Police and army bomb-disposal teams need a tracked robot with a six-axis arm and a gripper. It goes to a suspect object in place of a person. It has to pass doorways, cross rough ground, lift the object, lay it on its own back and carry it away. The operator works by video and must see the route, the surroundings and the gripper. Nothing may hang outside the arm where it could snag.

The robot works outdoors in rain, mud and loose stone. A crew must be able to change its battery while it stands on its tracks. A stop or a loss of power must not drop the object. The arm must also fit the service workshop's test stand.

The maker is a small builder of special vehicles. It has fabrication, machining and assembly shops, and ordinary suppliers of castings, forgings, mouldings, extrusions, printed parts, coatings, drives and electronics.

| Target or limit | Value |
|---|---|
| Yearly volume | 40 |
| Width, arm fore and aft | 700 mm at most |
| Length over the tracks | 1,200 mm at most |
| Mass | 180 kg at most |
| Ground clearance under the body | 120 mm at least |
| Speed, unladen, arm drawn in | 0.8 m/s at least |
| Slope, nose uphill | 30° |
| Arm, shoulder axis to wrist | 1.2 m at least |
| Load in the gripper at full reach | 5 kg |
| Standing with that load ahead | level, and 5° nose down |
| Gripper opening | 180 mm at least |
| Height of the overview | 750 mm at least |
| Load space on board | 180 x 250 x 70 mm |
| Arm life at full load | 7,000 h |
| Supply | 48 V |
| Stop function | IEC 60204-1 |
| Test stand | six M8 on a 168 mm circle, two 8 mm pins midway between bolts |

---

**What the load does to the robot**

With the arm straight, 5 kg sits 691 + 580 + 391 = 1,662 mm from the shoulder axis: 5 x 9.81 x 1.66 = 81 N m. The arm's own weight brings this to an estimated 194 N m at the shoulder, 90 at the elbow and 24 at the wrist. The same moment tries to tip the vehicle over its first road wheels. These two facts govern most of what follows.

**1. A low hull between the tracks**

A full-width hull could lie over the tracks, but their tops reach 311 mm. On a flat floor above them, the 106 mm high battery would be centred at 364 mm or more. Between the tracks it lies at 245 mm. So the hull is 300 mm wide, and 98 mm tracks run at 480 mm centres. The wheel caps make the width 594 mm.

**2. The arm over the first road wheels**

Amidships, the arm would load the chassis less, but its wrist would reach only about 860 mm past the tracks. At 216 mm ahead of the hull's origin it reaches 1,129 mm. The middle stays free for the electronics riser and the basket.

The price is stability, so mass goes to the rear. The 14 kg battery, 0.51 m behind the first wheels, gives 14 x 9.81 x 0.51 = 70 N m of an estimated 362 N m, and a 12 kg steel plate under the tail's floor gives 12 x 9.81 x 0.53 = 62. An aluminium hull of the same thickness would save about 28 kg, and with it some 60 N m of holding moment. The hull is therefore S235 steel: 4 mm sides, a 3 mm belly and a 4 mm deck.

**3. A deck that comes off**

Deck, 8 mm rails and a 12 mm plate under the arm form one weldment. Welding may shift its gaps to hull and struts by 1 mm either way, so 28 laminated shims are peeled to the measured gaps. Covers sit on 1 mm washers, which squeeze 1.5 mm foam by a third.

**4. Three joint sizes**

Using the shoulder's drive in all three wrist joints would add 1.7 kg of bought parts each, 5.1 kg in all. At 1.27 m that is 64 N m more at the shoulder, which would no longer carry the load. Three sizes of hollow strain wave drive, all 120 to 1, serve instead:

| Axis | Needs | Motor gives, at 70% efficiency | Gear at 7,000 h | Rated |
|---|---|---|---|---|
| Base, shoulder | 194 N m | 227 | 200 | 200 |
| Elbow | 90 N m | 105 | 98 | 98 |
| Three wrist axes | 24 N m | 35 | 35 | 35 |

The base turns about the vertical, so gravity loads it only on a slope: about 194 x sin 30° = 97 N m at 30°. Crossed rollers carry the tilting loads. Radial hardened dowels carry torque into the next link: at the shoulder's 333 N m peak, six of 5 mm on a 107 mm hub see 53 MPa. The shoulder's brake holds 3.2 x 120 = 384 N m.

Each joint is a cartridge, built on the bench and slid into its housing.

**5. Cast corners, turned tubes**

The seven arm housings are curved and hollow, with machined seats. At 40 a year, sand-cast A356 gives that shape without a metal die. The straight lengths are turned 6061 tubes.

**6. A grip that stays shut**

Parallel links of 151 mm keep the fingertips parallel. An M10 screw draws a bronze crosshead, which pulls levers on the links. Its lead angle is 3°, so it locks without power. A ball screw would need a brake.

At 2.2 N m the screw pulls an estimated 2.4 kN. Each pad then presses with 1,200 x 15.4 / 151 = 122 N at the closed end. With a friction of 0.7, two pads hold 171 N against the load's 49 N. Wet or muddy pads must keep at least 49 / 244 = 0.2, which isn't shown yet.

**7. Tracks that shed stones and come off sideways**

Each track has a 14-tooth sprocket, five pairs of 100 mm road wheels and a pair of 200 mm idlers. The track's lugs run between the wheels of a pair. Acetal shoes under the beam take the lugs when a stone lifts the track. The outer wheels and the sprocket's outer ring unscrew, so an endless track slides on from the side.

On 30°, with the 5 kg load and the robot at its limit of 180 kg, each track must pull 185 x 9.81 x (0.5 + 0.15 x 0.87) / 2 = 572 N. The 58 N m drive gives 58 / 0.0885 = 655 N. At the 150 N m peak the pull is 1.7 kN, 66 mm outside the outer bearing: 112 N m, or 73 MPa in the 25 mm shaft. The torque adds 49 MPa of shear, and the track's pretension comes on top. With it, the shaft's fatigue at shoulders and keyways must be worked out before release. Two double-row bearings in their own housing take this, so the gearbox does not.

**8. Stopping without tipping**

Cutting power at once would drop the brakes. With 5 kg at full reach, an estimated 0.67 m/s is then enough to tip the robot 5° nose down, and without its tail weight even on level ground. The stop is therefore category 1: the drives ramp down within 0.7 s, and two contactors open after 1 s. A supply failure still drops the brakes, so the computer limits speed in that pose to 0.4 m/s on the level and 0.2 m/s down 5°.

**9. Power, cables and sight**

- The 48 V, 30 Ah battery is a drawer. Four screws free it through the tail, and it plugs itself in.
- The arm's trunk runs through the hollow joints: 8 mm cable in a 13 mm bore up to the elbow, 3.5 mm in 6 mm at the wrist. It goes from board to board, so a cartridge comes out once its plugs and lugs are undone.
- One M16 connector joins arm and hull.
- Tilting ball cameras sit on mast, deck, forearm, wrist and finger. A fixed camera looks ahead from the nose.

**How the pieces are made**

- Hull, deck, struts, riser and basket: laser-cut and bent S235, welded and powder coated. Wheel hubs are bored after welding.
- Tail weight: 20 mm S235 plate, cut, bevelled, drilled and powder coated.
- Joint rings, foot and mast: turned 6061. Rotor shafts: 7075. Clamp discs: C45.
- Road wheels and idlers: turned acetal.
- Links and fingers: milled 7075.
- Arm caps and camera shells: printed PA12.
- Bought: tracks, gear motors, strain wave sets, frameless motors, bearings, brakes, encoders, battery, controllers, cameras.

**Assembly and service**

1. Weld and coat the hull, track frames and deck.
2. Fit lamps, handles, switches and tail weight to the hull.
3. Bolt on the track frames and drives. Slide on the tracks, then add the outer wheels.
4. Fit the electronics tray from below and the battery from the rear.
5. Try the deck on the hull to measure its gaps. Build it up, peel its shims, lower it and screw it down. Close the side panels.
6. Build the six cartridges. Join the arm from the foot outward, threading the trunk.
7. Add gripper and cameras. Test brakes, stop and tipping.

In service, the riser's lid comes off with six screws reached through the basket. The arm lifts off with its connector undone and six bolts out.

**Check against the brief**

- Volume of 40: met; the maker's own pieces need no hard tooling. Whether the bought track needs a new mould is to be settled with its supplier.
- Width: met, 594 mm over the wheel caps, and 685 mm with the gripper fully open sideways and its camera outward, of 700. Length: met, 1,050 mm, or 1,078 mm with the idlers fully back, of 1,200.
- Mass: estimated at 157 kg, and possibly as much as 173 kg, both with the 12 kg tail weight. Both are under 180 kg; to be weighed.
- Clearance: met, 136 mm under the front handle against 120.
- Speed: met by the drive, 0.92 m/s against 0.8, only with the arm drawn in.
- 30° slope: pull is met; grip and stability to be tested, with the tail weight on.
- Reach: met, 1,271 mm to the first wrist axis, against 1,200, and 1,384 mm to the last.
- 5 kg at full reach: to be tested. On estimated masses the shoulder has only 3% in hand. If the weighed arm asks for more than 200 N m, it must be lightened or given a larger shoulder drive.
- Standing 5° nose down: estimated to tip at 15°; to be tested. Without the tail weight it would tip at 10°, a thin margin, and the price of reach ahead. At full reach the weight raises the moment in hand from 300 - 194 = 106 to 362 - 194 = 168 N m. The moment of all masses above the ground grows only from 106 / tan 10° = 601 to 601 + 12 x 9.81 x 0.165 = 620 N m, and 168 / 620 = tan 15°. Nose uphill on 30°, the robot holds (162 x 9.81 x 0.661 - 362) x cos 30° - 620 x sin 30° = 286 N m about its idlers, against 194 from arm and load at full reach to the rear. The weight's size is to be confirmed on the weighed masses; at the heavier estimate, 180 - 173 = 7 kg are left.
- Gripper opening: met, 220 mm against 180. Grip without power: met at rest by the locking screw, whose 3° lie under the friction angle of about 6° for greased bronze on steel; under the vibration of driving, to be tested. The brakes of shoulder, elbow and wrist hold 384, 180 and 48 N m against 194, 90 and 24.
- Overview: met, 863 mm against 750.
- Load space: met, 208 x 284 x 79 mm against 180 x 250 x 70. That the arm can lay an object there clear of the mast has still to be worked through.
- Arm life: to be tested. The shoulder's gear at 194 N m lasts 10,000 x (178/194)³ = 7,700 h, but the cables' life under twist in the joints is unproven.
- 48 V supply: met. Test stand: the pattern is met, with six M8 and two 8 mm pins on 168 mm, but the first joint's drive reaches below the foot and needs a 136 mm opening, notched for the harness. Whether the stand has one must be asked of the buyer; if not, a hollow spacer with the same pattern must raise the arm. Battery change on its tracks: met, through the tail.
- Nothing outside the arm: missed in part. The trunk is inside, but three cameras stand on brackets, and their thin leads run outside for the last stretch. This is the price of a view of the gripper. Before release, the leads must be enclosed and the cameras guarded, within the 700 - 685 = 15 mm of width that are left, and the arm tried in brush and loose wire. What this adds must stay well under 6 / (9.81 x 1.6) = 0.38 kg, which at the finger camera would use up the shoulder's last 200 - 194 = 6 N m. The model still lacks the lead enclosures and the camera guards.
- Stop: laid out as category 1; to be tested.
- Rain, mud and stones, and the operator's views: to be tested.

design.py (build123d, millimetres) builds the pieces and their assembly, and ends with product, the parts list, where each made piece names the folder of its shop programs. Part 1 of 5:

FILE: design.py
"""Tracked EOD robot with a six-axis arm. It faces -x; the floor is z = 0."""

import math
from functools import cache
from types import SimpleNamespace as Sizes

from build123d import *


def sin(angle):
    return math.sin(math.radians(angle))


def cos(angle):
    return math.cos(math.radians(angle))


def frame(origin, z, x):
    return Plane(origin, x_dir=x, z_dir=z).location


# ---- Standard parts
PITCH = {2: 0.4, 2.5: 0.45, 3: 0.5, 4: 0.7, 5: 0.8, 6: 1, 8: 1.25, 10: 1.5, 12: 1.75, 16: 2}  # ISO metric coarse
CLEARANCE = {2: 2.4, 2.5: 2.7, 3: 3.4, 4: 4.5, 5: 5.5, 6: 6.6, 8: 9, 10: 11, 12: 13}
CAP_HEAD = {2: 3.8, 2.5: 4.5, 3: 5.5, 4: 7, 5: 8.5, 6: 10, 8: 13}  # ISO 4762
COUNTERBORE = {2: 4.3, 2.5: 5, 3: 6.4, 4: 7.5, 5: 9, 6: 11, 8: 14}
HEXAGON, BOLT_HEAD = {8: (13, 6.8), 12: (18, 10.8)}, {8: 5.3}  # across flats, and the height of the ISO 4032 nut; that of the ISO 4017 head
BEARINGS = {3001: (12, 28, 12), 3005: (25, 47, 16), 6202: (15, 35, 11), 6204: (20, 47, 14), 6702: (15, 21, 4), 6802: (15, 24, 5), 6805: (25, 37, 7), "MR128": (8, 12, 3.5)}  # all sealed
SPECIAL_BEARINGS = {3001: ("double-row angular contact", 21, 10), 3005: ("double-row angular contact", 70, 36), 6702: ("thin-section", 2.2, 1.4), "MR128": ("miniature", 0.6, 0.4)}  # grams of both rings
CAP, BUTTON, SUNK, BOLT = "ISO4762", "ISO7380", "ISO10642", "ISO4017"  # all go in with medium threadlocker, which also seals their threads
STOP_WASHER, FOAM = (5.3, 10, 1), 1.5  # ISO 7089 M5; a cover is screwed down on these, and so squeezes its foam gasket by a third
SLIP, SEAT, BOND, SPIGOT_PLAY = 0.04, 0.01, 0.1, 0.15  # on the diameter: a slip fit, a bearing's seat (k5, M6), a bonded seat, a spigot in a milled seat
PILOT, GROUND_PILOT, DOWEL_PRESS = 0.02, 0.01, 0.03  # the play of the spigots that centre a strain wave gear; a hub is reamed so much under its dowels
PIN_PRESS = 0.02  # the holes that hold the gripper's m6 pins are reamed so much under them, to P7
UP, DOWN = (Align.CENTER, Align.CENTER, Align.MIN), (Align.CENTER, Align.CENTER, Align.MAX)
FLIP, ABOVE, BELOW = Rot(180, 0, 0), (0, 0, 1), (0, 0, -1)

STEEL, SHAFT_STEEL, ALUMINIUM, STRONG_ALUMINIUM = "mild steel S235", "steel C45", "aluminium 6061-T6", "aluminium 7075-T6"
SHEET_ALUMINIUM, CAST_ALUMINIUM, ACETAL, NYLON = "aluminium 5052-H32", "aluminium A356", "acetal (POM)", "PA12"
OLIVE, BLACK, BLACK_PLASTIC, BARE = "#6b6638 paint", "#1a1a1a paint", "#141414 plastic", "aluminium"

# ---- Hull and deck
DECK_Z, HULL_Y, SIDE, BELLY, DECK, RAIL = 373, 150, 4, 3, 4, 8
NOSE_X, NOSE_TOP, NOSE_LOW, DECK_FRONT, DECK_REAR, TAIL_X = -450, 314, 213, -400, 445, 492
KEEL_Z, FLOOR_Z, UNDER_DECK, INSIDE_Y = 138, 175, DECK_Z - DECK, HULL_Y - SIDE
HULL_LINE = [(NOSE_X, NOSE_TOP - 1), (NOSE_X, NOSE_LOW), (-425, KEEL_Z), (-290, KEEL_Z), (-250, FLOOR_Z), (474, FLOOR_Z), (TAIL_X, NOSE_LOW), (TAIL_X, 275), (437, UNDER_DECK - 0.5)]
TAIL_WALL = 470  # the tail stands upright between the sides, and the battery is drawn out through it
TAIL_KNEE = HULL_LINE[-2][1] + (TAIL_X - TAIL_WALL) * (HULL_LINE[-1][1] - HULL_LINE[-2][1]) / (TAIL_X - HULL_LINE[-1][0])
BELLY_LINE = [*HULL_LINE[:5], (TAIL_WALL, FLOOR_Z), (TAIL_WALL, TAIL_KNEE), HULL_LINE[-1]]
DECK_LINE = [(NOSE_X, NOSE_TOP), (DECK_FRONT + 1, UNDER_DECK), (DECK_REAR, UNDER_DECK)]
RAIL_TOP, RAIL_LOW, RAIL_END, RAIL_SCREW_Z, RAIL_SINK = 371, 349, 405, 360, 0.3
# The deck drops on with a gap at tub and struts. Welding may leave it 1 wider or narrower, and two coats take 0.14: 0.86 to 2.86. The coated deck is tried on its tub, and each
# laminated shim is peeled to 0.1 under the gap measured at its screw and stuck to the rail. They are drawn as peeled for the nominal gap.
RAIL_GAP, SHIM = 2, (8.4, 15, 3)  # a shim's bore, outside and thickness as bought
RAIL_Y = HULL_Y + RAIL_GAP
RAIL_SCREWS = [(-441, 312), (-413, 341), *[(x, RAIL_SCREW_Z) for x in (-342, -300, -259, -218, -9, 202, 245)]]
LOCK_BLOCK, LOCK_STUD, HANDLE_SCREWS = (20, 32), 45, [(434, 358), (483, 221)]
LOCK_PIN = (RAIL_END + LOCK_BLOCK[0] / 2, RAIL_SCREW_Z)
BULKHEADS, ARM_PLATE_FRONT, ARM_PLATE, ARM_OPENING = (-72, 95), -316, 12, 136
FLOOR_BAR, FLOOR_SCREW_Y, FLOOR_PLATE, PANEL_SCREW_Z = 15, (-126, -42, 42, 126), 6, (-7.5, 38.5)
COVERS = {  # what closes an opening of hull or riser, from outside: its middle, its gasket's size, the opening and the screws
    "Tray": Sizes(at=13, size=(207, 288), opening=(158, 262), screws=((-95, 95), FLOOR_SCREW_Y)),
    "Battery": Sizes(at=245, size=(288, 126), opening=(254, 110), screws=((-137, 137), (-40, 40))),
    "Front panel": Sizes(at=(48.5, 301.5), size=(99, 93), opening=(65, 66), screws=((-42, 42), PANEL_SCREW_Z)),
    "Rear panel": Sizes(at=(301, 301.5), size=(230, 93), opening=(194, 66), screws=((-107, 107), PANEL_SCREW_Z)),
    "Hatch": Sizes(at=42, size=(44, 88), opening=(30, 52), screws=((0,), (-36, 36))),
    "Riser": Sizes(at=219.5, size=(177, 246), opening=(154, 210), screws=((-55, 0, 55), (-116, 116)))}
FLOOR_BARS = [COVERS["Tray"].at + x for x in COVERS["Tray"].screws[0]]
TAIL_WEIGHT = Sizes(at=320, size=(276, 284, 20), screws=((-115, 0, 115), (-120, 120)), sink=11)  # 12 kg under the floor, behind the tray
TAIL_SEAT = Pos(TAIL_WEIGHT.at, 0, FLOOR_Z) * FLIP
PANELS = {"Front panel": (-22, 98), "Rear panel": (186, TAIL_X)}
PANEL_LOW, PANEL, LATCH_AT, VALVE_AT, PANEL_THREAD = 255, 4, (-11, 334), (443, 230), 22
LAMP, LAMP_Z, LAMP_Y, PORT_Z, PORT_D = [(23, -12), (99, -12), (114, 12), (38, 12)], 255, 68, 261, 20
LAMP_BOARD, LAMP_SCREWS, BREATHER_Z = (84, 26), (70, 288), 306
HANDLE_Y, HANDLE_DROP, HANDLE_D, HANDLE_STAND, HANDLE_DOWN, HANDLE_END, HANDLE_BEND = 88, 38, 10, 14, 33, 8, 16
HATCH_Y, LATCH_X, REAR_STRIP = 47, -372, (20, 5)  # the strip's width, and the radius of its ends
STRUTS, STRUT_W, STRUT_BOLT_X, STRUT_BOLTS = (-122, 142), 84, 31, ((-16, 16), (214, 318))
SPROCKET_X, SPROCKET_Z, DRIVE_PILOT, DRIVE_BOLTS, MOTOR_RISE = -361, 201, 56, 84, 15

# ---- Riser, basket and mast
RISER_BASE, RISER_X, RISER_Y, RISER_TOP, RISER, RISER_PLATE = (111, 333, 146), (129, 310), 127, 445, 2, 6
RISER_LID, CLINCH = 3, {4: (5.4, 0.9, 7.9, 2), 5: (6.4, 0.9, 8.7, 2)}  # the lid lies under the basket; a clinch nut's shank and body
HOOD_TOP = RISER_TOP - RISER_LID - STOP_WASHER[2]
BASKET_X, BASKET_Y, BASKET_TOP, BAR, BAR_W = (106, 327), 143, 532, 5, 8
RIBS, RUNNERS = [134.5 + k * 55 for k in range(4)], (-139.5, -86, -36, 36, 86, 139.5)
MAST_X, MAST_D, MAST_TOP, SOCKET_D, SOCKET_TOP, MAST_FOOT, MAST_BANDS = 377, 55, 821, 61, 536, 82, (438, 485)
MAST_BAND, MAST_COLLAR, MAST_WALL = (66, 5), (67, 8), 4
DECK_GROMMET, DECK_WAYS, ARM_SOCKET, HARNESS_NOTCH = (25, 19, DECK, 31, 27), (225, 275, MAST_X), 12, 18  # a grommet's hole, bore, wall and both rims
DECK_CAMERA, CONDUIT_START, CONDUIT_END, SOCKET_LENGTH, SOCKET_RELIEF, MAST_HEAD = (-339, -6), 86, 58, 17, 2.5, 14
SOCKET_THREAD = 16, 1.5  # the arm's connector, M16 x 1.5 to IEC 60423

# ---- Electrics
BATTERY, PANEL_NUT, STOP_BODY, STOP_CONTACTS = (250, 106, 343), (29, 6), 27, (20, 38, 20)
BATTERY_PLUG_Z, BATTERY_PLUG, BATTERY_SOCKET, BATTERY_PIN = 212, (40, 24, 20), (56, 36, 28), (8, 22)
BATTERY_NOSE, BATTERY_HANDLE = 5, (130, 38, 12)  # the lead-in round its nose; the handle's length, stand and bar
BATTERY_FRAME_X, BATTERY_PLAY, BATTERY_RUNNER, BATTERY_RUNNER_Y = 172, 1.5, 6, 95
UNITS = {  # length, width, height, where they stand, what is bought, grams
    "Track controller": (96, 150, 32, [(-12, -44)], "two-channel brushless servo drive 48 V, 2 x 40 A, with supply current limit, brake outputs and two-channel SS1 stop input", 520),
    "Converter": (36, 110, 40, [(61, -65)], "DC-DC converter 48 V to 24 V 8 A and 12 V 10 A", 310),
    "Contactor": (40, 44, 58, [(61, 33), (61, 98)], "safety contactor 48 V 100 A, 24 V coil, with mirror contact and pre-charge", 430),
    "Arm controller": (130, 76, 56, [(COVERS["Riser"].at, -81)], "arm controller 48 V 18 A, 24 V logic, with brake chopper, three current-limited camera ports and a two-channel safety module with instant and delayed outputs", 900),
    "Computer": (130, 76, 56, [(COVERS["Riser"].at, 81)], "vehicle computer 12 V with network switch, inclinometer, dimmer output and radio", 850)}
POWER_BOARD, POWER_BOARD_AT, STANDOFF = (100, 84), (-13, 86), 8
FUSE_HOLDERS, FUSE_PEG = [(25, -19.5), (25, -29), (-10.9, 7.75)], (-6.4, 1.25, 2.4)  # for converter, charger and arm; a holder's peg, from its first pin, and its hole
TERMINALS = {  # on the power board
    "Battery plus": (36, -22), "Battery minus": (18, -7), "To contactors": (36, 21), "Drives minus": (18, 9), "From contactors": (0, 9), "Arm": (-40, 9), "Charger": (10, -37.5),
    "To converter": (2, -33), "From converter": (-10, -33), "Computer": (-33, -7), "Safety module": (0, -2.5), "Left lamp": (-42, -24), "Right lamp": (-33, -33)}

# ---- Running gear; on an axle, z runs outward from the middle of the track
TRACK_Y, TRACK_W, BELT, CLEAT_H, CLEAT_BASE, CLEAT_TOP, CLEATS = 240, 98, 14, 14, 22, 17, 57
NOTCHES, NOTCH_W, NOTCH_DEPTH, LUG_H, LUG_BASE, LUG_TOP, LUG_W = (-25, 0, 25), 6, 8, 20, 19, 8, 32
FLEX_GROOVES, FLEX_GROOVE = (-3, 0, 3), 1.4  # across the belt, midway between two cleats
SPROCKET_D, SPROCKET_TEETH, SPROCKET_HALF, SPROCKET_SCREWS, SPROCKET_HUB, COVER_D, COVER_BOLTS, COVER_RIM = 164, 14, 47, 140, 84, 101, 62, 86
WHEEL_GAP, WHEEL_FACE, HUB_HALF, WHEEL_HUB_D = 19, 45, 17.5, 42
ROAD = Sizes(name="Road", d=100, bearing=6202, cap=58, screws=(47, 3), screw=30, dish=-2, dish_d=68)
IDLER = Sizes(name="Idler", d=200, bearing=6204, cap=60, screws=(48, 6), screw=25, dish=2, dish_d=145)
CARRIER_D, CARRIER_SPIGOT, CARRIER_END, NUT_FLOOR, NUT_ROOM = 56, 34, 42, 29, 28
AXLE_THREAD, AXLE_WASHER, AXLE_END, AXLE_HEAD = 12, (13, 24, 2.5), -49, (24, 2, 9)  # the head: its collar's diameter and height, its own height
AXLE_NECK = 15  # every inner carrier sits on this, so the nut stands over metal and the washer bears on 250 mm2: 120 MPa at 30 kN
WHEEL_Z = CLEAT_H + BELT + ROAD.d / 2
WHEELS, IDLER_AT = [-210 + k * 121.5 for k in range(5)], (451, CLEAT_H + BELT + IDLER.d / 2)
BEAM_X, BEAM_LOW, BEAM_TOP, BEAM_W, BEAM_WALL, BEAM_CORNER, BEAM_BEVEL = (-240, 358), 53, 133, 30, 3, 6, 20  # EN 10219 box, its seam scarfed inside
BEAM_CHIN = 24, 14  # the nose's lower bevel follows the rising track, and lets the lugs pass with 4 to spare
ROD_Z, ROD_END, ROD_LENGTH, LUG_X, LUG, SLIDER_LUG, SLIDER_BOSS, LOCK_AT, ROD_SLEEVE = 148, 243, 140, 293, 10, 364, 62, (217, 117), (12.5, 18, 33)
SKID, SKID_RAMP, SKID_SCREWS, SKID_SINK = (110, 4, 24), (14, 3), (-22, 22), 1  # a shoe under the beam: length, thickness, width; its ramps; its screws, and the wear they allow
SKIDS, TAIL_SKID, TAIL_SKID_END = [(a + b) / 2 for a, b in zip(WHEELS, WHEELS[1:])], 324, 392
STRUT_SKIN, STRUT_CHEEK, STRUT_BACK, STRUT_SADDLE = 3, 4, 8, 10
STRUT_TAB = RAIL_Y + RAIL + RAIL_GAP + STRUT_SKIN
STRUT_LINE = [(258, BEAM_TOP), (258, 158), (180, 252), (180, 334), (STRUT_TAB, 350), (STRUT_TAB, RAIL_TOP)]
STRUT_ARCH, STRUT_BACK_Z, STRUT_EAR = (126, 48, 138), (188, 344), STRUT_W / 2 - STRUT_BOLT_X
DRIVE_IN, DRIVE_OUT, GEARBOX, TRACK_MOTOR, KEY = -SIDE - RAIL, 42, 90, (80, 199), (8, 7, 32)  # from the hull's outer face
HUB_END, DRIVE_BEARING = 23.5, 3005
SLIDER_END, SLIDER_HEEL, SLIDER_PLAY, SLIDER_REBATE = 185, 305, 0.5, 2
PILOT_END = DRIVE_IN + 0.4  # the drive housing and its inner bearing end short of the gearbox, so that the bolts clamp the wall even if its plates are thin
DRIVE_COLLAR = (PILOT_END + BEARINGS[DRIVE_BEARING][2], DRIVE_OUT - 10 - BEARINGS[DRIVE_BEARING][2])
SHAFT_ENDS, KEY_SEATS, SEAL_SLEEVE, END_WASHER = (-54, TRACK_Y + HUB_END - 0.5 - HULL_Y), (-34, 80), (25, 30, 11), (9, 38, 4)

# ---- Arm: where its axes lie, and how it stands
ARM_X, SHOULDER_Z, SHOULDER_OFFSET, UPPER_ARM, ELBOW_OFFSET, FOREARM, WRIST_OFFSET = -216, 173, 209, 691, 160, 580, 113
BASE_ANGLE, UPPER_ARM_LEAN, FOREARM_LEAN, PITCH_ANGLE, YAW_ANGLE, ROLL_ANGLE = 2, 17.8, 24.5, 5, 6, -7
BASE_SEAM, SHOULDER_SEAM, ELBOW_SEAM, WRIST_SEAM = 82, 100, 96, 66  # from the deck, or from the corner of the housing that holds the motor
RATIO, SEAM_GAP, COLLAR, BAND, NIP = 120, 0.5, 1, 1, 0.15  # the crossed rollers' seats are shallower than the rings by the nip, so that even rings 0.1 under width are clamped

# ---- Joint cartridges, with z = 0 at the seam and z toward the output
LARGE = Sizes(
    name="Large", od=134, body=110, case_screw=(5, 8, 121, 16), retainer=7.5, flange=5, pin=4, seal=(78, 90, 5),
    hub=107, hub_play=SPIGOT_PLAY, hub_length=14, hub_screw=(5, 12, 20), rollers=(70, 100, 13), disc=3.5, plug=4, tube_bearing=6702, cup_pin=(5, 4, 24),
    gear=32, teeth_d=81.3, spline=14, cup=23.8, boss=52, cup_bore=26, cup_screw=(5, 8, 40, 25), tie_screw=(5, 12, 100, 70),
    motor=(85, 26, 37), margin=2, core=2, air_gap_d=63, rotor_bore=51, rotor_bearing=6805, brake=(70, 14), encoder=6, board="Large", tail_screw=(3, 3, 60, 25),
    motor_nm=2.7, brake_nm=3.2, gear_nm=178, steady_nm=281, peak=333, speed=80, grams=(445, 178, 230, 515, 213, 200, 150, 260))
MEDIUM = Sizes(
    name="Medium", od=100, body=85, case_screw=(3, 12, 92, 14), retainer=6.5, flange=4, pin=3, seal=(58, 70, 5),
    hub=82, hub_play=SLIP, hub_length=12, hub_screw=(4, 8, 16), rollers=(50, 80, 13), disc=3, plug=3, tube_bearing=6702, cup_pin=(4, 4, 20),
    gear=25, teeth_d=63.5, spline=10, cup=21.8, boss=40, cup_bore=20, cup_screw=(4, 8, 30, 20), tie_screw=(4, 12, 77, 55),
    motor=(70, 18, 28), margin=2, core=2, air_gap_d=51, rotor_bore=40, rotor_bearing=6805, brake=(66, 14), encoder=6, board="Large", tail_screw=(3, 3, 60, 25),
    motor_nm=1.25, brake_nm=1.5, gear_nm=87, steady_nm=140, peak=157, speed=120, grams=(210, 84, 105, 273, 112, 157, 113, 200))
SMALL = Sizes(
    name="Small", od=75, body=60, case_screw=(3, 8, 66.5, 12), retainer=5.5, flange=3.5, pin=3, seal=(37, 47, 4),
    hub=56, hub_play=SLIP, hub_length=8, hub_screw=(3, 6, 14), rollers=(30, 55, 10), disc=2, plug=2, tube_bearing="MR128", cup_pin=(3, 3, 14),
    gear=17, teeth_d=43.2, spline=6.5, cup=20, boss=27, cup_bore=13, cup_screw=(3, 6, 20, 14), tie_screw=(2.5, 12, 55, 40),
    motor=(50, 14, 22), margin=0.5, core=1.4, air_gap_d=35, rotor_bore=26, rotor_bearing=6802, brake=(42, 8), encoder=4.5, board="Small", tail_screw=(2, 3, 36, 16),
    motor_nm=0.42, brake_nm=0.4, gear_nm=31, steady_nm=51, peak=54, speed=240, grams=(75, 30, 38, 112, 49, 71, 49, 55))
# screws: thread, count, circle, length; pins: diameter, count, length; grams: rigid ring, cup, wave generator, stator, rotor, roller rings, brake
# The gears are of the high-torque series. Their continuous limit is steady_nm, and the motors give 227, 105 and 35 N m through them. They last 10000 hours at gear_nm
# and, as life goes with the cube of the load, the robot's 7000 at an eighth more: that rates the joints at 200, 98 and 35 N m.
# With 5 kg in the fingers at full reach, shoulder, elbow and wrist ask 194, 90 and 24.
# Starting and stopping draw on the peak torque, which the drives limit to three quarters of what the gears allow (459, 217 and 70).
GEAR_HOURS, LIFE_HOURS, GEAR_EFFICIENCY, TUBE_SEAL = 10000, 7000, 0.7, 3
CASE_SEAL, CASE_GROOVE = 1.5, (2.1, 1.05)  # an O-ring round the crossed rollers, and its rebate in the gear case; the retainer squeezes it by 20 to 27 per cent
ROTOR_BOSS, HUB_PIN_SINK = 3, 0.3  # the wall round the front rotor bearing; a hub's dowels lie so far under the band
BOARD, DRIVE_BOARD_D, DRIVE_BOARD_BORE = 1.6, {"Large": 72, "Small": 48}, {"Large": 17, "Small": 9}
PLUGS = {  # on a drive board: angle and radius
    "Large": {"Motor": (180, 28.8), "Encoders": (302, 28.7), "Brake": (267, 28.7), "Trunk plus": (98, 28.5), "Trunk minus": (73, 28.5), "Wrist": (39, 28.8), "Data in": (145, 29.5), "Data out": (215, 29.5)},
    "Small": {"Motor": (180, 18.2), "Encoders": (90, 16.5), "Brake": (270, 16.5), "Bus in": (39, 18.3), "Bus out": (321, 18.3), "Data in": (145, 20.4), "Data out": (215, 20.4)}}
NOTCHES_W, NOTCH_SET = {"Large": {"Motor": 14, "Encoders": 6, "Brake": 4}, "Small": {"Motor": 10, "Encoders": 6, "Brake": 4}}, 4.7  # a lead comes up through a notch in the rim, so far in front of its plug
for j in (LARGE, MEDIUM, SMALL):  # where each face of the stack lies
    j.rated = round(min(j.steady_nm, j.gear_nm * (GEAR_HOURS / LIFE_HOURS) ** (1 / 3), GEAR_EFFICIENCY * RATIO * j.motor_nm))
    j.tube, j.tube_seat, j.tube_bearing_w = BEARINGS[j.tube_bearing]
    j.rollers_z = -SEAM_GAP - j.retainer
    j.seat_z = j.rollers_z - 1 - j.flange
    j.disc_z = j.rollers_z - j.rollers[2]
    j.cup_z = j.disc_z - j.disc
    j.spline_z = j.cup_z - j.cup
    j.carrier_z = j.spline_z - j.spline
    j.shaft, j.bearing_d, j.bearing_w = BEARINGS[j.rotor_bearing]
    j.bearing_seat = j.bearing_d - round(0.0008 * j.bearing_d, 2)  # P6, for bearings of C3 clearance: the aluminium still grips 70 K warmer
    j.rotor_z = j.carrier_z - 1.5 - j.bearing_w
    j.rotor_end = j.rotor_z - 2 - j.motor[1] - j.margin
    j.overhang = (j.motor[2] - j.motor[1]) / 2
    j.plate_z = j.rotor_end + j.margin - j.overhang - 0.5
    j.brake_z = j.rotor_end - j.bearing_w - 1.5
    j.encoder_z = j.brake_z - j.brake[1]
    j.board_z = j.encoder_z - j.encoder
    j.shaft_end = j.encoder_z - j.encoder / 2 + 0.2
    j.cup_room = round(j.teeth_d + 2)
    j.lead_d = j.motor[0] - 5 if j is SMALL else 0  # the circle on which the motor's leads pass the rear plate
LARGE.lead_d, MEDIUM.lead_d = 75, 64

# ---- Arm: foot, cast housings and tubes
FOOT_D, FOOT_RIM, FOOT_TOP_D, FOOT_H, FOOT_BOLTS, FOOT_POCKET, POCKET_BACK = 190, 21, 150, 81, 168, 46, 74
BASE_RING_D, BASE_RING_H = 150, 23
FOOT_WELL, FOOT_DRAIN, FOOT_DRAINS = 137, 3, (30, 90)  # the well round the first joint drains into two of the far pockets
CONDUIT_D, CONDUIT_Z, CONDUIT_WAY = 14, 14, 20
WALL, BOSS_LENGTH, SPIGOT_LENGTH, CORNER_ROUND, THROAT, CAP_SEAT = 4.5, 16, 18, 0.76, 6, 0.8
UPPER_TUBE_D, UPPER_TUBE_BORE, UPPER_TUBE_STOCK, ROOT_D, ROOT_BORE, ROOT_Z, ELBOW_NECK = 98, 88, 87, 122, 110, 69, 56
FOREARM_D, FOREARM_END_D, FOREARM_BORE, FOREARM_NECK, FOREARM_END = 83, 74, 64, 56, 75
TUBE_BAND, TUBE_SCREWS = 14, 8
# An end of a housing: what it takes, its size, and how far its face lies from the corner.
HOUSINGS = {
    "Shoulder housing": Sizes(r=66.5, barrel=68, top=52, slope=17, rim=7, lid=118, window=(94, 83, 33), ends=(("hub", LARGE, SHOULDER_Z - BASE_SEAM - COLLAR), ("hub", LARGE, SHOULDER_OFFSET - SHOULDER_SEAM - COLLAR))),
    "Lower elbow": Sizes(r=62, seat=0.84, window=(62, 46, 15), ends=(("motor", LARGE, SHOULDER_SEAM + LARGE.seat_z), ("tube", (ROOT_D, ROOT_BORE), ROOT_Z))),
    "Upper elbow": Sizes(r=50, ends=(("motor", MEDIUM, ELBOW_SEAM + MEDIUM.seat_z), ("tube", (UPPER_TUBE_D, UPPER_TUBE_BORE), ELBOW_NECK + 1))),
    "Forearm elbow": Sizes(r=50, ends=(("hub", MEDIUM, ELBOW_OFFSET - ELBOW_SEAM - COLLAR), ("tube", (UPPER_TUBE_D, UPPER_TUBE_BORE), FOREARM_NECK + 1))),
    "Forearm end": Sizes(r=37.5, ends=(("motor", SMALL, WRIST_SEAM + SMALL.seat_z), ("bonded", (FOREARM_END_D, FOREARM_BORE), FOREARM_END))),
    "Wrist elbow": Sizes(r=37.5, ends=(("motor", SMALL, WRIST_SEAM + SMALL.seat_z), ("hub", SMALL, WRIST_OFFSET - WRIST_SEAM - COLLAR))),
    "Wrist housing": Sizes(r=36.5, barrel=37.5, top=38, slope=16, rim=4, lid=64, window=(53, 53, 22), ends=(("motor", SMALL, WRIST_SEAM + SMALL.seat_z), ("hub", SMALL, WRIST_OFFSET - WRIST_SEAM - COLLAR))),
}
LEGS = (Pos(), frame((0, 0, 0), (1, 0, 0), (0, 0, 1)))  # a housing's two legs run along its z and its x
TAB, NARROW_TAB = (1.3, 1.3), (1.9, 1)  # a snap tab's back lies so far behind its face, at the root and at the tip
CAPS = {"Shoulder cap": ("Lower elbow", TAB), "Elbow cap": ("Upper elbow", TAB), "Wrist cap": ("Wrist elbow", NARROW_TAB)}
CAP_GASKETS = {"Shoulder cap": 3.5, "Elbow cap": 2.5, "Wrist cap": 2, "Shoulder lid": 3, "Wrist lid": 2.5}  # their width; a groove squeezes the foam by a third
CAP_SKIRT, CAP_PROUD, CAP_GAP, GASKET_GROOVE = 0.63, 2.2, 0.7, 1  # the skirt ends, and the seat lies, at that share of the housing's radius from its corner
CAP_EDGE = {"Shoulder cap": 0.9, "Elbow cap": 0.9}  # the large skirts are cut back by so much at the rim, where they would end in a knife edge
LID, BARB = 2.5, 0.4
FLANGE_LENGTH = 35
FLANGE_SCREWS, FLANGE_SCREW_Z, FLANGE_PIN = 64, 18, (3, 10)  # flange and gripper body house the gripper's drive between them, and four screws and two dowels join them from behind
FLANGE_LEADS, FLANGE_LEAD_Z, SEAL_HOLE = (68, 92), 13.5, 4  # a hole with a seal for each camera's cable, on the far side
BRACKET_SCREWS, WRIST_BRACKET_Z, FOREARM_BRACKET_Z, FOREARM_BRACKET_ANGLE = 7, 23, 470, 180

# ---- Gripper; z runs along the tool, and the fingers open along x
HAND_D, HAND_LENGTH, HAND_BORE, HAND_FLOOR, LAMP_AT = 69, 40, 61, 18, 15
CORE_TOP, CORE_FLATS, CHEEK, CHEEK_SCREWS, CORE_SCREW_Z = 46, 22, 4, ((-15, 15), [29]), 24
OUTER_PIVOT, INNER_PIVOT, LINK, OPEN, LINK_W, FORK, PIVOT_PIN = (30, 64), (8, 79), 151, 45, 32, 10.4, 5
LEVER_FORK, OUTER_FORK, INNER_FORK = -7, 23, 16  # where the slot in the lever ends, and how far the slots at the links' tips pass the pins
PIVOT_STEP = (OUTER_PIVOT[0] - INNER_PIVOT[0], OUTER_PIVOT[1] - INNER_PIVOT[1])
TIP, TIP_END, PAD, PAD_START, KNUCKLE_X, KNUCKLE_SCREWS = 6, 124, 1.5, 22, 27, (4.5, 11.5)
LEVER, LEVER_ANGLE, EYE, PULL_ROD, ROD_PIN = 20, 217, 9, 12, 4  # a screw draws a crosshead down, and this pulls a lever on each outer link
CROSSHEAD, CROSSHEAD_PIN, RUNNER, RUNNER_GROOVE = (36, 26, 10), 13.5, (8, 18), (2, 70)  # the runners' width and length; their grooves' depth and end
HAND_MOTOR, HAND_DRIVER, HAND_MOTOR_SCREWS = (53, 35), (36, 6), 47  # a pancake actuator, and the cover of its driver
TANG = 8, 4, 5.5  # the actuator's shaft, and the thickness and length of its tang
SCREW_THREAD, SCREW_BEARING, SCREW_BEARING_Z, SCREW_FOOT, SCREW_TOP = 10, 3001, 20, 18.3, 62
SCREW_SEAT = SCREW_BEARING_Z + BEARINGS[SCREW_BEARING][2]
CIRCLIP_GROOVE, SCREW_RELIEF, CORE_POCKET = (11.5, SCREW_SEAT, SCREW_SEAT + 1.1), (8, SCREW_SEAT + 2.3, SCREW_SEAT + 4.3), SCREW_SEAT + 2  # DIN 471, DIN 76

# ---- Ball cameras; z is the line of sight and x the tilt axis
BALL, SHELL, BALL_SEAM, BARREL, LENS_D = 58, 2, 13, (30, 32), 14
RING_BOARD, RING_Z, LIGHTS_D, LIGHT_D, LIGHTS = (15, 42), 14, 36, 5, (0, 45, 90, 180, 270)
LIGHT_HOLE, GUIDE_RING, GUIDE_ROOM = 5.8, (28, 39.4), 40.2  # guide and face are both printed, so they have 0.8 of play, which the glue fills
YOKE_W, YOKE_ARM, YOKE, YOKE_BACK, YOKE_SCREWS = 66, 30, 3, 35, (-8, 8)
KNUCKLE_BACK, KNUCKLE_D, KNUCKLE_W, POST, POST_HEAD, POST_BASE = 51, 26, 26, 12, 28, 3
TILT_D, TILT_X, TILT_OUTPUT, TILT_SCREWS, PIVOT_D, PIVOT_LENGTH = 22, (8, 22), 14, 7, 8, 10
PAN_D, PAN_LENGTH, PAN_OUTPUT, PAN_BORE, PAN_SCREWS, POST_SCREWS = 40, 22, 26, 11, 33, 19
PIVOT_SEAL, PIVOT_GROOVE, CABLE_SEAL = (6, 1.5), (6, -8.5, -6.5), (2.5, 4.4, 6)  # an O-ring on the pivot, squeezed by a quarter; a rubber plug round a camera's cable
PIVOT_HOLE, PIVOT_LEAD_IN, YOKE_LEAD_IN = PIVOT_D + 0.3, (18, 2.5), 0.7  # the shell's bore; angle and length of the cone that leads the O-ring into it; the yoke's chamfer
CABLE_COIL = 8, -19, 3, 3  # the service loop in the ball: its radius, where it starts, its pitch and its turns
POST_WAY = Rot(-18, 0, 0) * Pos(0, -1, 0)
POSTS = {"Deck post": 50, "Mast post": 42}  # the knuckle's height
STALKS = {"Wrist stalk": (SMALL.od, 87, -10, -19), "Forearm stalk": (FOREARM_END_D, 75, 15, -23)}  # the seat's diameter; the knuckle's x and z; the blade's y
FINGER_CAMERA, BRACKET, BRACKET_BEND = (64, 31), 4, 5
YOKE_LINE = [(-YOKE_W / 2, YOKE_ARM), (-YOKE_W / 2, -YOKE_BACK), (YOKE_W / 2, -YOKE_BACK), (YOKE_W / 2, YOKE_ARM)]
BRACKET_FLOOR = FINGER_CAMERA[1] - YOKE_BACK - BRACKET
BRACKET_LINE = [(KNUCKLE_X, 16), (KNUCKLE_X, BRACKET_FLOOR), (FINGER_CAMERA[0] + 26, BRACKET_FLOOR)]


# ======== Features that many pieces share


def outline(plane, *corners):
    """A sketch through corners (u, v). A third number rounds that corner or, if it is negative, chamfers it."""
    if sum(a[0] * b[1] - b[0] * a[1] for a, b in zip(corners, corners[1:] + corners[:1])) < 0:
        corners = corners[::-1]
    with BuildSketch(plane) as sketch:
        Polygon(*[corner[:2] for corner in corners], align=None)
        for u, v, size in [corner for corner in corners if len(corner) == 3 and corner[2]]:
            vertex = sketch.vertices().sort_by_distance((u, v, 0))[0]
            if size > 0:
                fillet(vertex, size)
            else:
                chamfer(vertex, -size)
    return sketch.sketch


def half_section(*corners):
    """The half section of a round piece, through corners (diameter, z)."""
    return outline(Plane.XZ, *[(corner[0] / 2, *corner[1:]) for corner in corners])


def ring_section(inside, outside, z0, z1, edge=0):
    return half_section((inside, z0, -edge), (outside, z0, -edge), (outside, z1, -edge), (inside, z1, -edge))


def beside(line, distance):
    """The polyline that runs at this distance to the left of another."""
    ways = [(Vector(*b) - Vector(*a)).normalized() for a, b in zip(line, line[1:])]
    lefts = [Vector(-way.Y, way.X) for way in ways]
    shifts = [(a + b) / (1 + a.dot(b)) * distance for a, b in zip(lefts[:1] + lefts, lefts + lefts[-1:])]
    return [(point[0] + shift.X, point[1] + shift.Y) for point, shift in zip(line, shifts)]


def folded(plane, line, thickness, radius):
    """The section of a bent sheet, which lies to the left of the line."""
    turns = [(Vector(*b) - Vector(*a)).cross(Vector(*c) - Vector(*b)).Z > 0 for a, b, c in zip(line, line[1:], line[2:])]
    near = [0, *[radius + thickness * left for left in turns], 0]
    far = [0, *[radius + thickness * (not left) for left in turns], 0]
    return outline(plane, *[(*p, r) for p, r in zip(line, near)], *[(*p, r) for p, r in zip(beside(line, thickness), far)][::-1])


def bolt_circle(d, count, z=0, start=0, down=False):
    """Places on a circle; each looks out of the face, up or down."""
    return [Rot(0, 0, start + k * 360 / count) * Pos(d / 2, 0, z) * (FLIP if down else Pos()) for k in range(count)]


def around(d, count, z, start=None):
    """Places round a cylinder, looking outward."""
    return [Rot(0, 0, (180 / count if start is None else start) + k * 360 / count) * Pos(d / 2, 0, z) * Rot(0, 90, 0) for k in range(count)]


def grid(xs, ys, z=0, down=False):
    return [Pos(x, y, z) * (FLIP if down else Pos()) for x in xs for y in ys]


def deeper(spots, depth):
    return [spot * Pos(0, 0, -depth) for spot in spots]


def on(place, spots):
    return [place * spot for spot in spots]


def drilled(spots, d, depth):
    with Locations(*spots):
        Cylinder(d / 2, depth, align=DOWN, mode=Mode.SUBTRACT)


def tapped(spots, m, depth):
    """A blind thread, drilled three pitches deeper."""
    drilled(spots, m, depth)
    drilled(spots, round(m - PITCH[m] + 0.001, 2 if m < 3 else 1), depth + 3 * PITCH[m])


def counterbored(spots, m, depth, sink):
    drilled(spots, CLEARANCE[m], depth)
    drilled(spots, COUNTERBORE[m], sink)


def countersunk(spots, m, depth, sink=0):
    drilled(spots, CLEARANCE[m], depth)
    with Locations(*deeper(spots, -1.2)):
        Cone(m / 2, 1.12 * m + sink + 1.2, 0.62 * m + sink + 1.2, align=DOWN, mode=Mode.SUBTRACT)


# ======== Standard parts


def make_screw(kind, m, length):
    with BuildPart() as screw:
        tip = [(0, -length), (m, -length, -min(0.12 * m, 0.6))]
        if kind == CAP:
            revolve(half_section(*tip, (m, 0), (CAP_HEAD[m], 0), (CAP_HEAD[m], m, -0.1 * m), (0, m)), Axis.Z)
        elif kind == BUTTON:
            revolve(half_section(*tip, (m, 0), (1.9 * m, 0), (1.9 * m, 0.08 * m), (1.5 * m, 0.42 * m, 0.6 * m), (0.77 * m, 0.55 * m), (0, 0.55 * m)), Axis.Z)
        elif kind == SUNK:
            revolve(half_section(*tip, (m, -0.62 * m), (2.24 * m, 0), (0, 0)), Axis.Z)
        else:
            revolve(half_section(*tip, (m, 0), (0, 0)), Axis.Z)
        if kind == BOLT:
            with BuildSketch():
                RegularPolygon(HEXAGON[m][0] / 2, 6, major_radius=False)
            extrude(amount=BOLT_HEAD[m])
        else:
            top, flats, deep = {CAP: (m, 0.8, 0.55), BUTTON: (0.55 * m, 0.62, 0.35), SUNK: (0, 0.62, 0.42)}[kind]
            with BuildSketch(Plane.XY.offset(top)):
                RegularPolygon(flats * m / 2, 6, major_radius=False)
            extrude(amount=-deep * m, mode=Mode.SUBTRACT)
    return screw.part


def make_nut(m, locking=False):
    flats, high = HEXAGON[m]
    with BuildPart() as nut:
        with BuildSketch():
            RegularPolygon(flats / 2, 6, major_radius=False)
        extrude(amount=high)
        if locking:
            Cylinder(0.45 * flats, high + 0.3 * m, align=UP)
        Hole(m / 2)
    return nut.part


def make_insert(m, length):
    with BuildPart() as insert:
        revolve(ring_section(m, m + 1, -length, 0), Axis.Z)
    return insert.part


def make_dowel(d, length):
    with BuildPart() as pin:
        revolve(half_section((0, 0), (d, 0, -0.1 * d), (d, length, -0.1 * d), (0, length)), Axis.Z)
    return pin.part


def make_ring(inside, outside, width):
    """A seal, band, circlip or washer."""
    with BuildPart() as ring:
        revolve(ring_section(inside, outside, 0, width), Axis.Z)
    return ring.part


def make_o_ring(bore, cord):
    with BuildPart() as ring:
        Torus((bore + cord) / 2, cord / 2)
    return ring.part


def make_grommet(hole, bore, wall, rim, lip):
    with BuildPart() as grommet:
        revolve(half_section((bore, 2, 0.4), (rim, 2, 0.8), (rim, 0), (hole, 0), (hole, -wall), (lip, -wall), (lip, -wall - 2, 0.8), (bore, -wall - 2, 0.4)), Axis.Z)
    return grommet.part


def race(number):
    """The outside of a ball bearing's inner ring."""
    bore, outside, _ = BEARINGS[number]
    return round(bore + 0.32 * (outside - bore), 1)


def make_bearing(number, inner):
    bore, outside, width = BEARINGS[number]
    with BuildPart() as ring:
        if inner:
            revolve(ring_section(bore, race(number), 0, width), Axis.Z)
        else:
            shield, rim = race(number) + 0.2, outside - 0.3 * (outside - bore)
            revolve(half_section((shield, 0.3), (rim, 0.3), (rim, 0), (outside, 0), (outside, width), (rim, width), (rim, width - 0.3), (shield, width - 0.3)), Axis.Z)
    return ring.part


# ======== Hull


def face_of(a, b, along, y=0):
    """The outer face of the hull between two points of its line, so far from the first; x runs along the line."""
    run = (Vector(b[0], 0, b[1]) - Vector(a[0], 0, a[1])).normalized()
    return frame(Vector(a[0], y, a[1]) + run * along, (run.Z, 0, -run.X), run)


def side_spots(points, y=0):
    """Places on a side face, looking toward -y."""
    return [Pos(x, y, z) * Rot(90, 0, 0) for x, z in points]


def sided(spots, side):
    """The near side's places, or the same on the far side."""
    return spots if side < 0 else [Pos(p.position.X, -p.position.Y, p.position.Z) * Rot(-90, 0, 0) for p in spots]


def outer_face(points, side):
    """Places on a rail or handle, on the face that looks away from the hull."""
    return sided(side_spots(points, -RAIL * (side < 0)), side)


def strut_bolts():
    return [(x + dx, z) for x in STRUTS for dx in STRUT_BOLTS[0] for z in STRUT_BOLTS[1]]


def strut_top_bolts():
    return [(x + dx, RAIL_SCREW_Z) for x in STRUTS for dx in (-STRUT_BOLT_X, STRUT_BOLT_X)]


def drive_bolts(z):
    return bolt_circle(DRIVE_BOLTS, 4, z, 45)


def drive_wall(side, y=HULL_Y):
    """On the sprocket's axis, looking outward; x runs along the motor."""
    return frame((SPROCKET_X, side * y, SPROCKET_Z), (0, side, 0), (cos(MOTOR_RISE), 0, sin(MOTOR_RISE)))


def panel_screws(name):
    (x, z), (xs, zs) = COVERS[name].at, COVERS[name].screws
    return [(x + dx, z + dz) for dx in xs for dz in zs]


def cover_seat(name, side=-1):
    """The middle of an opening, on the hull's outer face, looking outward."""
    at = COVERS[name].at
    if name in PANELS:
        return frame((at[0], side * HULL_Y, at[1]), (0, side, 0), (-side, 0, 0))
    if name == "Riser":
        return Pos(at, 0, HOOD_TOP)
    if name == "Battery":
        return frame((TAIL_WALL, 0, at), (1, 0, 0), (0, 1, 0))
    return SLOPE * Pos(at, 0) if name == "Hatch" else Pos(at, 0, FLOOR_Z) * FLIP


def cut_opening(name, seat, wall):
    with BuildPart() as plug:
        with BuildSketch(Plane(seat)):
            RectangleRounded(*COVERS[name].opening, 6)
        extrude(amount=-wall)
    return plug.part


def make_gasket(name):
    """Closed-cell EPDM, which holds the stop washers"""
    cover = COVERS[name]
    with BuildPart() as gasket:
        with BuildSketch():
            RectangleRounded(*cover.size, 4)
            RectangleRounded(*cover.opening, 6, mode=Mode.SUBTRACT)
        extrude(amount=FOAM)
        drilled(grid(*cover.screws, FOAM), STOP_WASHER[1], FOAM)
    return gasket.part


def make_hull_side():
    with BuildPart() as side:
        extrude(outline(Plane.XZ, (NOSE_X, NOSE_TOP), *[(*p, 6) for p in HULL_LINE[1:-1]], (436.7, UNDER_DECK), (*DECK_LINE[1], 4)), SIDE)
        drilled(side_spots([*RAIL_SCREWS, LATCH_AT, *HANDLE_SCREWS], -SIDE), 4, SIDE)
        drilled(side_spots([*strut_bolts(), LOCK_PIN], -SIDE) + on(drive_wall(-1, SIDE), drive_bolts(0)), CLEARANCE[8], SIDE)
        drilled(side_spots([(SPROCKET_X, SPROCKET_Z)], -SIDE), DRIVE_PILOT + 0.4, SIDE)
        drilled(side_spots([VALVE_AT], -SIDE), PANEL_THREAD + 0.3, SIDE)
        for name in PANELS:  # service openings
            drilled(side_spots(panel_screws(name), -SIDE), 4, SIDE)
            add(cut_opening(name, Pos(0, INSIDE_Y, 0) * cover_seat(name), SIDE), mode=Mode.SUBTRACT)
    return side.part


def lamp_outline(plane, side, less=0.0):
    corners = LAMP + LAMP[:2]
    return outline(plane, *[(side * y, z, 2.5 - less) for y, z in beside(corners, less)[1:-1]])


NOSE = frame((NOSE_X, 0, LAMP_Z), (-1, 0, 0), (0, -1, 0))  # x across, y up
CHIN = [face_of(*HULL_LINE[1:3], HANDLE_DOWN, y) for y in (-HANDLE_Y, HANDLE_Y)]
CHARGE_AT, TETHER_AT, ISOLATOR_AT, AERIAL_AT, STOP_AT = [face_of(*BELLY_LINE[-2:], 29, y) for y in (-116, -66, -4, 56, 112)]  # in a row on the rear slope, over the battery's way


def make_hull_belly():
    """Nose, floor and tail in one bent strip."""
    with BuildPart() as belly:
        extrude(folded(Plane.XZ, BELLY_LINE, BELLY, 3), INSIDE_Y, both=True)
        for side in (1, -1):
            extrude(lamp_outline(Plane(NOSE), side), -BELLY, mode=Mode.SUBTRACT)
        drilled([NOSE * Pos(0, PORT_Z - LAMP_Z)], PORT_D + 0.4, BELLY)
        with BuildSketch(Plane(NOSE)):  # breather slots under the hatch
            with Locations(*grid((-25, 25), [BREATHER_Z - LAMP_Z])):
                SlotOverall(22, 3)
        extrude(amount=-BELLY, mode=Mode.SUBTRACT)
        drilled(CHIN, CLEARANCE[6], BELLY)
        drilled([STOP_AT, AERIAL_AT, ISOLATOR_AT, CHARGE_AT, TETHER_AT], PANEL_THREAD + 0.3, BELLY)  # IEC 60947-5-1 panel holes
        for name, hole in (("Tray", CLEARANCE[5]), ("Battery", CLINCH[5][0])):  # the tray comes out downward, the battery to the rear
            add(cut_opening(name, cover_seat(name), BELLY), mode=Mode.SUBTRACT)
            drilled(on(cover_seat(name), grid(*COVERS[name].screws)), hole, BELLY)
        drilled(on(TAIL_SEAT, grid(*TAIL_WEIGHT.screws)), CLINCH[5][0], BELLY)
    return belly.part


def make_vent():
    """Closes the breather slots from inside"""
    with BuildPart() as vent:
        Box(78, 9, 0.5, align=DOWN)
    return vent.part

def make_bulkhead():
    high = UNDER_DECK - FLOOR_Z - BELLY
    with BuildPart() as wall:
        with BuildSketch():
            with Locations((0, high / 2)):
                Rectangle(2 * INSIDE_Y, high)
            with Locations((-66, 105), (66, 105)):  # cable ways
                RectangleRounded(104, 110, 15, mode=Mode.SUBTRACT)
        extrude(amount=BELLY)
        drilled(on(Pos(0, BATTERY_PLUG_Z - FLOOR_Z - BELLY), socket_screws(BELLY)), CLEARANCE[4], BELLY)  # the rear one carries the battery's socket
    return wall.part


def arm_opening(plane):
    """Takes the first joint's drive, with a notch beside it for the harness"""
    with BuildSketch(plane) as hole:
        Circle(ARM_OPENING / 2)
        with Locations((ARM_OPENING / 2, 0)):
            SlotCenterToCenter(4, HARNESS_NOTCH)
    return hole.sketch


def make_arm_plate():
    x0, x1 = ARM_PLATE_FRONT - ARM_X, BULKHEADS[0] - ARM_X - 2
    with BuildPart() as plate:
        with BuildSketch():
            with Locations(((x0 + x1) / 2, 0)):
                Rectangle(x1 - x0, 2 * INSIDE_Y - 8)
            add(arm_opening(Plane.XY), mode=Mode.SUBTRACT)
        extrude(amount=-ARM_PLATE)
        drilled(bolt_circle(FOOT_BOLTS, 6, 0, 30), 8, ARM_PLATE)
        drilled(foot_pins(0), 8, ARM_PLATE)
    return plate.part


def make_floor_bar():
    with BuildPart() as bar:
        Box(FLOOR_BAR, 2 * INSIDE_Y - 12, FLOOR_BAR, align=UP)
        tapped(grid([0], FLOOR_SCREW_Y, down=True), 5, 8)
    return bar.part


def make_tail_weight():
    """Keeps the robot from tipping over its first road wheels. Its lower edges are bevelled, so that it slides over stones"""
    length, width, high = TAIL_WEIGHT.size
    with BuildPart() as weight:
        Box(length, width, high, align=UP)
        chamfer(weight.edges().group_by(Axis.Z)[-1], 8)
        counterbored(grid(*TAIL_WEIGHT.screws, high), 5, high, TAIL_WEIGHT.sink)
    return weight.part


def make_drive_doubler():
    with BuildPart() as plate:
        with BuildSketch():
            RectangleRounded(100, 100, 15)
        extrude(amount=RAIL)
        drilled([Pos(0, 0, RAIL)], DRIVE_PILOT + 0.4, RAIL)
        drilled(drive_bolts(RAIL), CLEARANCE[8], RAIL)
    return plate.part


def make_panel(name, side):
    x0, x1 = PANELS[name]
    top = RAIL_LOW - 0.5
    if name == "Front panel":
        corners = [(x0, PANEL_LOW), (x1, PANEL_LOW), (x1, top), (x0 + 21, top), (x0 + 21, top - 25, 2), (x0, top - 25, 4)]
    else:
        corners = [(x0, PANEL_LOW), (x1, PANEL_LOW, 2), (*HULL_LINE[-2], 6), (448.8, top), (x0, top)]
    with BuildPart() as panel:
        extrude(outline(Plane.XZ, *corners), PANEL)
        countersunk(sided(side_spots(panel_screws(name), -PANEL * (side < 0)), side), 4, PANEL)
    return panel.part


def make_panel_latch():
    """Fixed in its shut place, like the hatch's latch: screws hold the covers"""
    with BuildPart() as latch:
        extrude(outline(Plane.XY, (-7, -7, 5), (8, -7, 2), (8, 12, 2), (-7, 7, 5)), PANEL)
        drilled([Pos(0, 0, PANEL)], CLEARANCE[4], PANEL)
    return latch.part


def make_rear_handle(side):
    with BuildPart() as handle:
        extrude(outline(
            Plane.XZ, (425.5, RAIL_TOP), (499, 369, 28), (542, 299, 25), (543, 231, 22), (512, 213, 10), (474, 213, 4), (474, 230, 4), (506, 230, 8), (523, 246, 12), (521, 297, 12),
            (487, RAIL_LOW, 10), (425.5, RAIL_LOW)), RAIL)
        countersunk(outer_face(HANDLE_SCREWS, side), 4, RAIL)
    return handle.part


def make_handle_post():
    with BuildPart() as post:
        revolve(half_section((0, 0), (18, 0, -0.4), (18, HANDLE_STAND + 9, 3), (0, HANDLE_STAND + 9)), Axis.Z)
        drilled([FLIP], 6, HANDLE_STAND)
        drilled([Pos(9, 0, HANDLE_STAND) * Rot(0, 90, 0)], HANDLE_D + 0.1, 18)
    return post.part


def make_front_handle():
    with BuildPart() as handle:
        with BuildLine():
            FilletPolyline((-HANDLE_END, -HANDLE_Y), (HANDLE_DROP, -HANDLE_Y), (HANDLE_DROP, HANDLE_Y), (-HANDLE_END, HANDLE_Y), radius=HANDLE_BEND)
        with BuildSketch(Plane((-HANDLE_END, -HANDLE_Y, 0), z_dir=(1, 0, 0))):
            Circle(HANDLE_D / 2)
        sweep()
    return handle.part


def make_lamp_lens():
    with BuildPart() as lens:
        extrude(lamp_outline(Plane.XY, 1, 0.2), BELLY / 2, both=True)
    return lens.part


def lamp_board_screws(z):
    return grid((-LAMP_BOARD[0] / 2 + 4, LAMP_BOARD[0] / 2 - 4), [0], z)


def make_lamp_board():
    with BuildPart() as board:
        Box(*LAMP_BOARD, BOARD, align=UP)
        drilled(lamp_board_screws(BOARD), 3.2, BOARD)
    return board.part


def lamp_screws(z, y=0, down=False):
    return grid((-LAMP_SCREWS[0], LAMP_SCREWS[0]), [y], z, down)


def make_lamp_carrier():
    """Holds both lamp boards and the driving camera behind the nose"""
    tab, high = LAMP_SCREWS[0] + 9, LAMP_SCREWS[1] - LAMP_Z
    with BuildPart() as carrier:
        extrude(outline(Plane.XY.offset(-6), (-118, -18, 4), (118, -18, 4), (118, 21, 4), (tab, 21, 6), (tab, high + 8, 4), (-tab, high + 8, 4), (-tab, 21, 6), (-118, 21, 4)), -3)
        with BuildSketch():
            with Locations((0, 1.5)):
                RectangleRounded(236, 39, 4)
        extrude(amount=-6)
        with BuildSketch():
            with Locations((-LAMP_Y, 0), (LAMP_Y, 0)):
                RectangleRounded(LAMP_BOARD[0] - 16, LAMP_BOARD[1], 4)
        extrude(amount=-9, mode=Mode.SUBTRACT)
        drilled([Pos(0, PORT_Z - LAMP_Z)], PORT_D + 0.2, 9)
        drilled(lamp_screws(-6, high), CLEARANCE[4], 3)
        for y in (-LAMP_Y, LAMP_Y):
            drilled(on(Pos(y, 0), lamp_board_screws(0)), 3, 9)
    return carrier.part


def make_driving_camera():
    with BuildPart() as camera:
        revolve(half_section((0, -0.5), (14, -0.5), (14, 0), (PORT_D, 0, -0.5), (PORT_D, -12), (28, -12), (28, -30, 2), (0, -30)), Axis.Z)
    return camera.part


def make_lamp_bar():
    with BuildPart() as bar:
        Box(2 * LAMP_SCREWS[0] + 18, 14, 6, align=DOWN)
        drilled(lamp_screws(0), 4, 6)
    return bar.part


def make_isolator():
    head, tall, deep = 34, 20, 50
    with BuildPart() as unit:
        revolve(half_section((0, tall), (head, tall, 3), (head, tall / 2), (29, tall / 2), (29, 0), (PANEL_THREAD, 0), (PANEL_THREAD, -deep, -1), (0, -deep)), Axis.Z)
    return unit.part


def make_stop_button():
    with BuildPart() as button:
        revolve(half_section((0, 39), (30, 39, 5), (30, 20), (20, 20), (20, 11), (29.5, 11), (29.5, 0), (PANEL_THREAD, 0), (PANEL_THREAD, -STOP_BODY), (0, -STOP_BODY)), Axis.Z)
    return button.part


def make_stop_contacts():
    with BuildPart() as contacts:
        with Locations((0, 0, -STOP_BODY)):
            Box(*STOP_CONTACTS, align=DOWN)
    return contacts.part


def make_aerial():
    with BuildPart() as aerial:
        revolve(half_section((0, 12), (40, 12, 6), (40, 0), (PANEL_THREAD, 0), (PANEL_THREAD, -15, -1), (0, -15)), Axis.Z)
    return aerial.part


def make_panel_socket():
    """With its cap on."""
    with BuildPart() as socket:
        revolve(half_section((0, 22), (30, 22, 2), (30, 4), (34, 4, 1), (34, 0), (PANEL_THREAD, 0), (PANEL_THREAD, -15, -1), (0, -15)), Axis.Z)
    return socket.part


def make_relief_valve():
    with BuildPart() as valve:
        revolve(half_section((0, 15), (30, 15), (32, 17), (42, 17, 3), (42, 0), (PANEL_THREAD, 0), (PANEL_THREAD, -15, -1), (0, -15)), Axis.Z)
    return valve.part


# ======== Deck

SLOPE = face_of(*DECK_LINE[1::-1], 0) * Pos(0, 0, DECK)  # on the deck's nose, x down the slope
SLOPE_LENGTH = math.dist(*DECK_LINE[:2])
HATCH_SCREWS = (COVERS["Hatch"].at,), COVERS["Hatch"].screws[1]


def riser_screws(z, down=True):
    return grid((RISER_BASE[0] + 8, RISER_BASE[1] - 10), (-100, 100), z, down)


def mast_screws(z):
    return bolt_circle(MAST_FOOT - 11, 4, z, 45, down=True)


def unit_ears(name, z=0):
    length, width, *_ = UNITS[name]
    return grid([0], (-width / 2 - 5, width / 2 + 5), z) if length < width else grid((-length / 2 - 5, length / 2 + 5), [0], z)


def unit_screws(name, z=0):
    return [Pos(*at) * ear for at in UNITS[name][3] for ear in unit_ears(name, z)]


def make_deck():
    with BuildPart() as deck:
        extrude(folded(Plane.XZ, DECK_LINE, DECK, 4), RAIL_Y, both=True)
        with Locations(*grid([LOCK_PIN[0] + LOCK_BLOCK[0] / 2], (-RAIL_Y, RAIL_Y), DECK_Z)):  # for the rear handles
            Box(2 * LOCK_BLOCK[0], 2 * RAIL_GAP, DECK, align=(Align.MIN, Align.CENTER, Align.MAX), mode=Mode.SUBTRACT)
        foot, top = Pos(ARM_X, 0, DECK_Z), lambda spots: [Pos(p.position.X, p.position.Y, DECK_Z) for p in spots]
        extrude(arm_opening(Plane(foot)), -DECK, mode=Mode.SUBTRACT)
        drilled(on(foot, bolt_circle(FOOT_BOLTS, 6, 0, 30) + foot_pins(0)), CLEARANCE[8], DECK)
        drilled(top(riser_screws(0) + on(Pos(MAST_X, 0), mast_screws(0))), CLEARANCE[5], DECK)
        drilled(top(unit_screws("Arm controller") + unit_screws("Computer")), 4, DECK)
        drilled(grid(DECK_WAYS, [0], DECK_Z), DECK_GROMMET[0], DECK)  # cable ways
        drilled([Pos(*DECK_CAMERA, DECK_Z)], PAN_OUTPUT + 0.6, DECK)
        countersunk(on(Pos(*DECK_CAMERA, DECK_Z), pan_screws(0)), 3, DECK)
        drilled(grid([LATCH_X], (-15, 15), DECK_Z), CLEARANCE[3], DECK)
        drilled(on(SLOPE, grid(*HATCH_SCREWS)), 4, DECK)
        add(cut_opening("Hatch", cover_seat("Hatch"), DECK), mode=Mode.SUBTRACT)
    return deck.part


def make_side_rail(side):
    with BuildPart() as rail:
        extrude(outline(Plane.XZ, (RAIL_END, RAIL_TOP), (DECK_FRONT, RAIL_TOP, 5), (NOSE_X - 1, NOSE_TOP + 1, 3), (NOSE_X - 1, 299, 2), (-435, 299, 3), (-390, RAIL_LOW, 6), (RAIL_END, RAIL_LOW)), RAIL)
        countersunk(outer_face(RAIL_SCREWS, side), 4, RAIL, RAIL_SINK)
        drilled(outer_face(strut_top_bolts(), side), 8, RAIL)
    return rail.part


def make_lock_block():
    with BuildPart() as block:
        Box(LOCK_BLOCK[0], RAIL_TOP - RAIL_LOW, LOCK_BLOCK[1], align=UP)
        drilled([Pos(0, 0, LOCK_BLOCK[1])], CLEARANCE[8], LOCK_BLOCK[1])
        drilled([Pos(0, (RAIL_LOW - RAIL_TOP) / 2, LOCK_BLOCK[1] / 2) * Rot(90, 0, 0)], 4, RAIL_TOP - RAIL_LOW)  # oils the stud, and drains it
    return block.part


def make_lock_lever():
    with BuildPart() as lever:
        revolve(half_section((0, -LOCK_STUD), (8, -LOCK_STUD, -0.6), (8, 0), (19, 0), (19, 12, 2), (16, 13), (16, 23, 2), (7, 23), (7, 21), (0, 21)), Axis.Z)
        extrude(outline(Plane.XZ, (0, 10), (-42, 12, 3), (-42, 23, 3), (-6, 21), (-6, 20), (0, 20)), 2.5, both=True)
    return lever.part


def make_rear_strip():
    with BuildPart() as strip:
        Box(REAR_STRIP[0], 2 * HULL_Y, RISER_PLATE, align=UP)
        fillet(strip.edges().filter_by(Axis.X).group_by(Axis.Z)[-1], REAR_STRIP[1])
    return strip.part


def make_nose_hatch():
    with BuildPart() as hatch:
        end = SLOPE_LENGTH - 1
        extrude(outline(
            Plane.XY, (-1, -HATCH_Y, 3), (44, -HATCH_Y), (50, 3 - HATCH_Y), (end, 3 - HATCH_Y, 2), (end, HATCH_Y - 3, 2), (50, HATCH_Y - 3), (44, HATCH_Y), (-1, HATCH_Y, 3),
            (-1, 16), (16, 9, 3), (16, -9, 3), (-1, -16)), DECK)
        countersunk(grid(*HATCH_SCREWS, DECK), 4, DECK)
    return hatch.part


def make_latch_plate():
    with BuildPart() as plate:
        with BuildSketch():
            with Locations((-8, 0)):
                RectangleRounded(34, 2 * HATCH_Y, 1.5)
        extrude(amount=1)
        drilled(grid([0], (-15, 15), 1), CLEARANCE[3], 1)
    return plate.part


def make_hatch_latch():
    with BuildPart() as latch:
        half = [(7, 23, 4), (-6, 23, 4), (-6, 6, 4), (-30, 5), (-38, 8, 2)]
        extrude(outline(Plane.XY, *half, *[(c[0], -c[1], *c[2:]) for c in half[::-1]]), 3)
        drilled(grid([0], (-15, 15), 3), 3, 3)
    return latch.part


# ======== Riser, basket and mast


def make_riser_base():
    x0, x1, y = RISER_BASE
    notch = 15
    with BuildPart() as base:
        extrude(outline(Plane.XY, (x0, -y, 1), (x1, -y, 1), (x1, y, 1), (x0, y, 1), (x0, notch), (RISER_X[0], notch), (RISER_X[0], -notch), (x0, -notch)), RISER_PLATE)
        with BuildSketch():
            with Locations((sum(RISER_X) / 2 + 1, 0)):
                RectangleRounded(RISER_X[1] - RISER_X[0] - 9, 2 * RISER_Y - 12, 4)
        extrude(amount=RISER_PLATE, mode=Mode.SUBTRACT)
        drilled(riser_screws(RISER_PLATE, False), 5, RISER_PLATE)
    return base.part


RISER_H = HOOD_TOP - DECK_Z - RISER_PLATE
RISER_LINE = [(RISER_Y, 0), (RISER_Y, RISER_H), (-RISER_Y, RISER_H), (-RISER_Y, 0)]


def basket_screws(z):
    return grid((RIBS[1], RIBS[2]), (-61, 61), z)
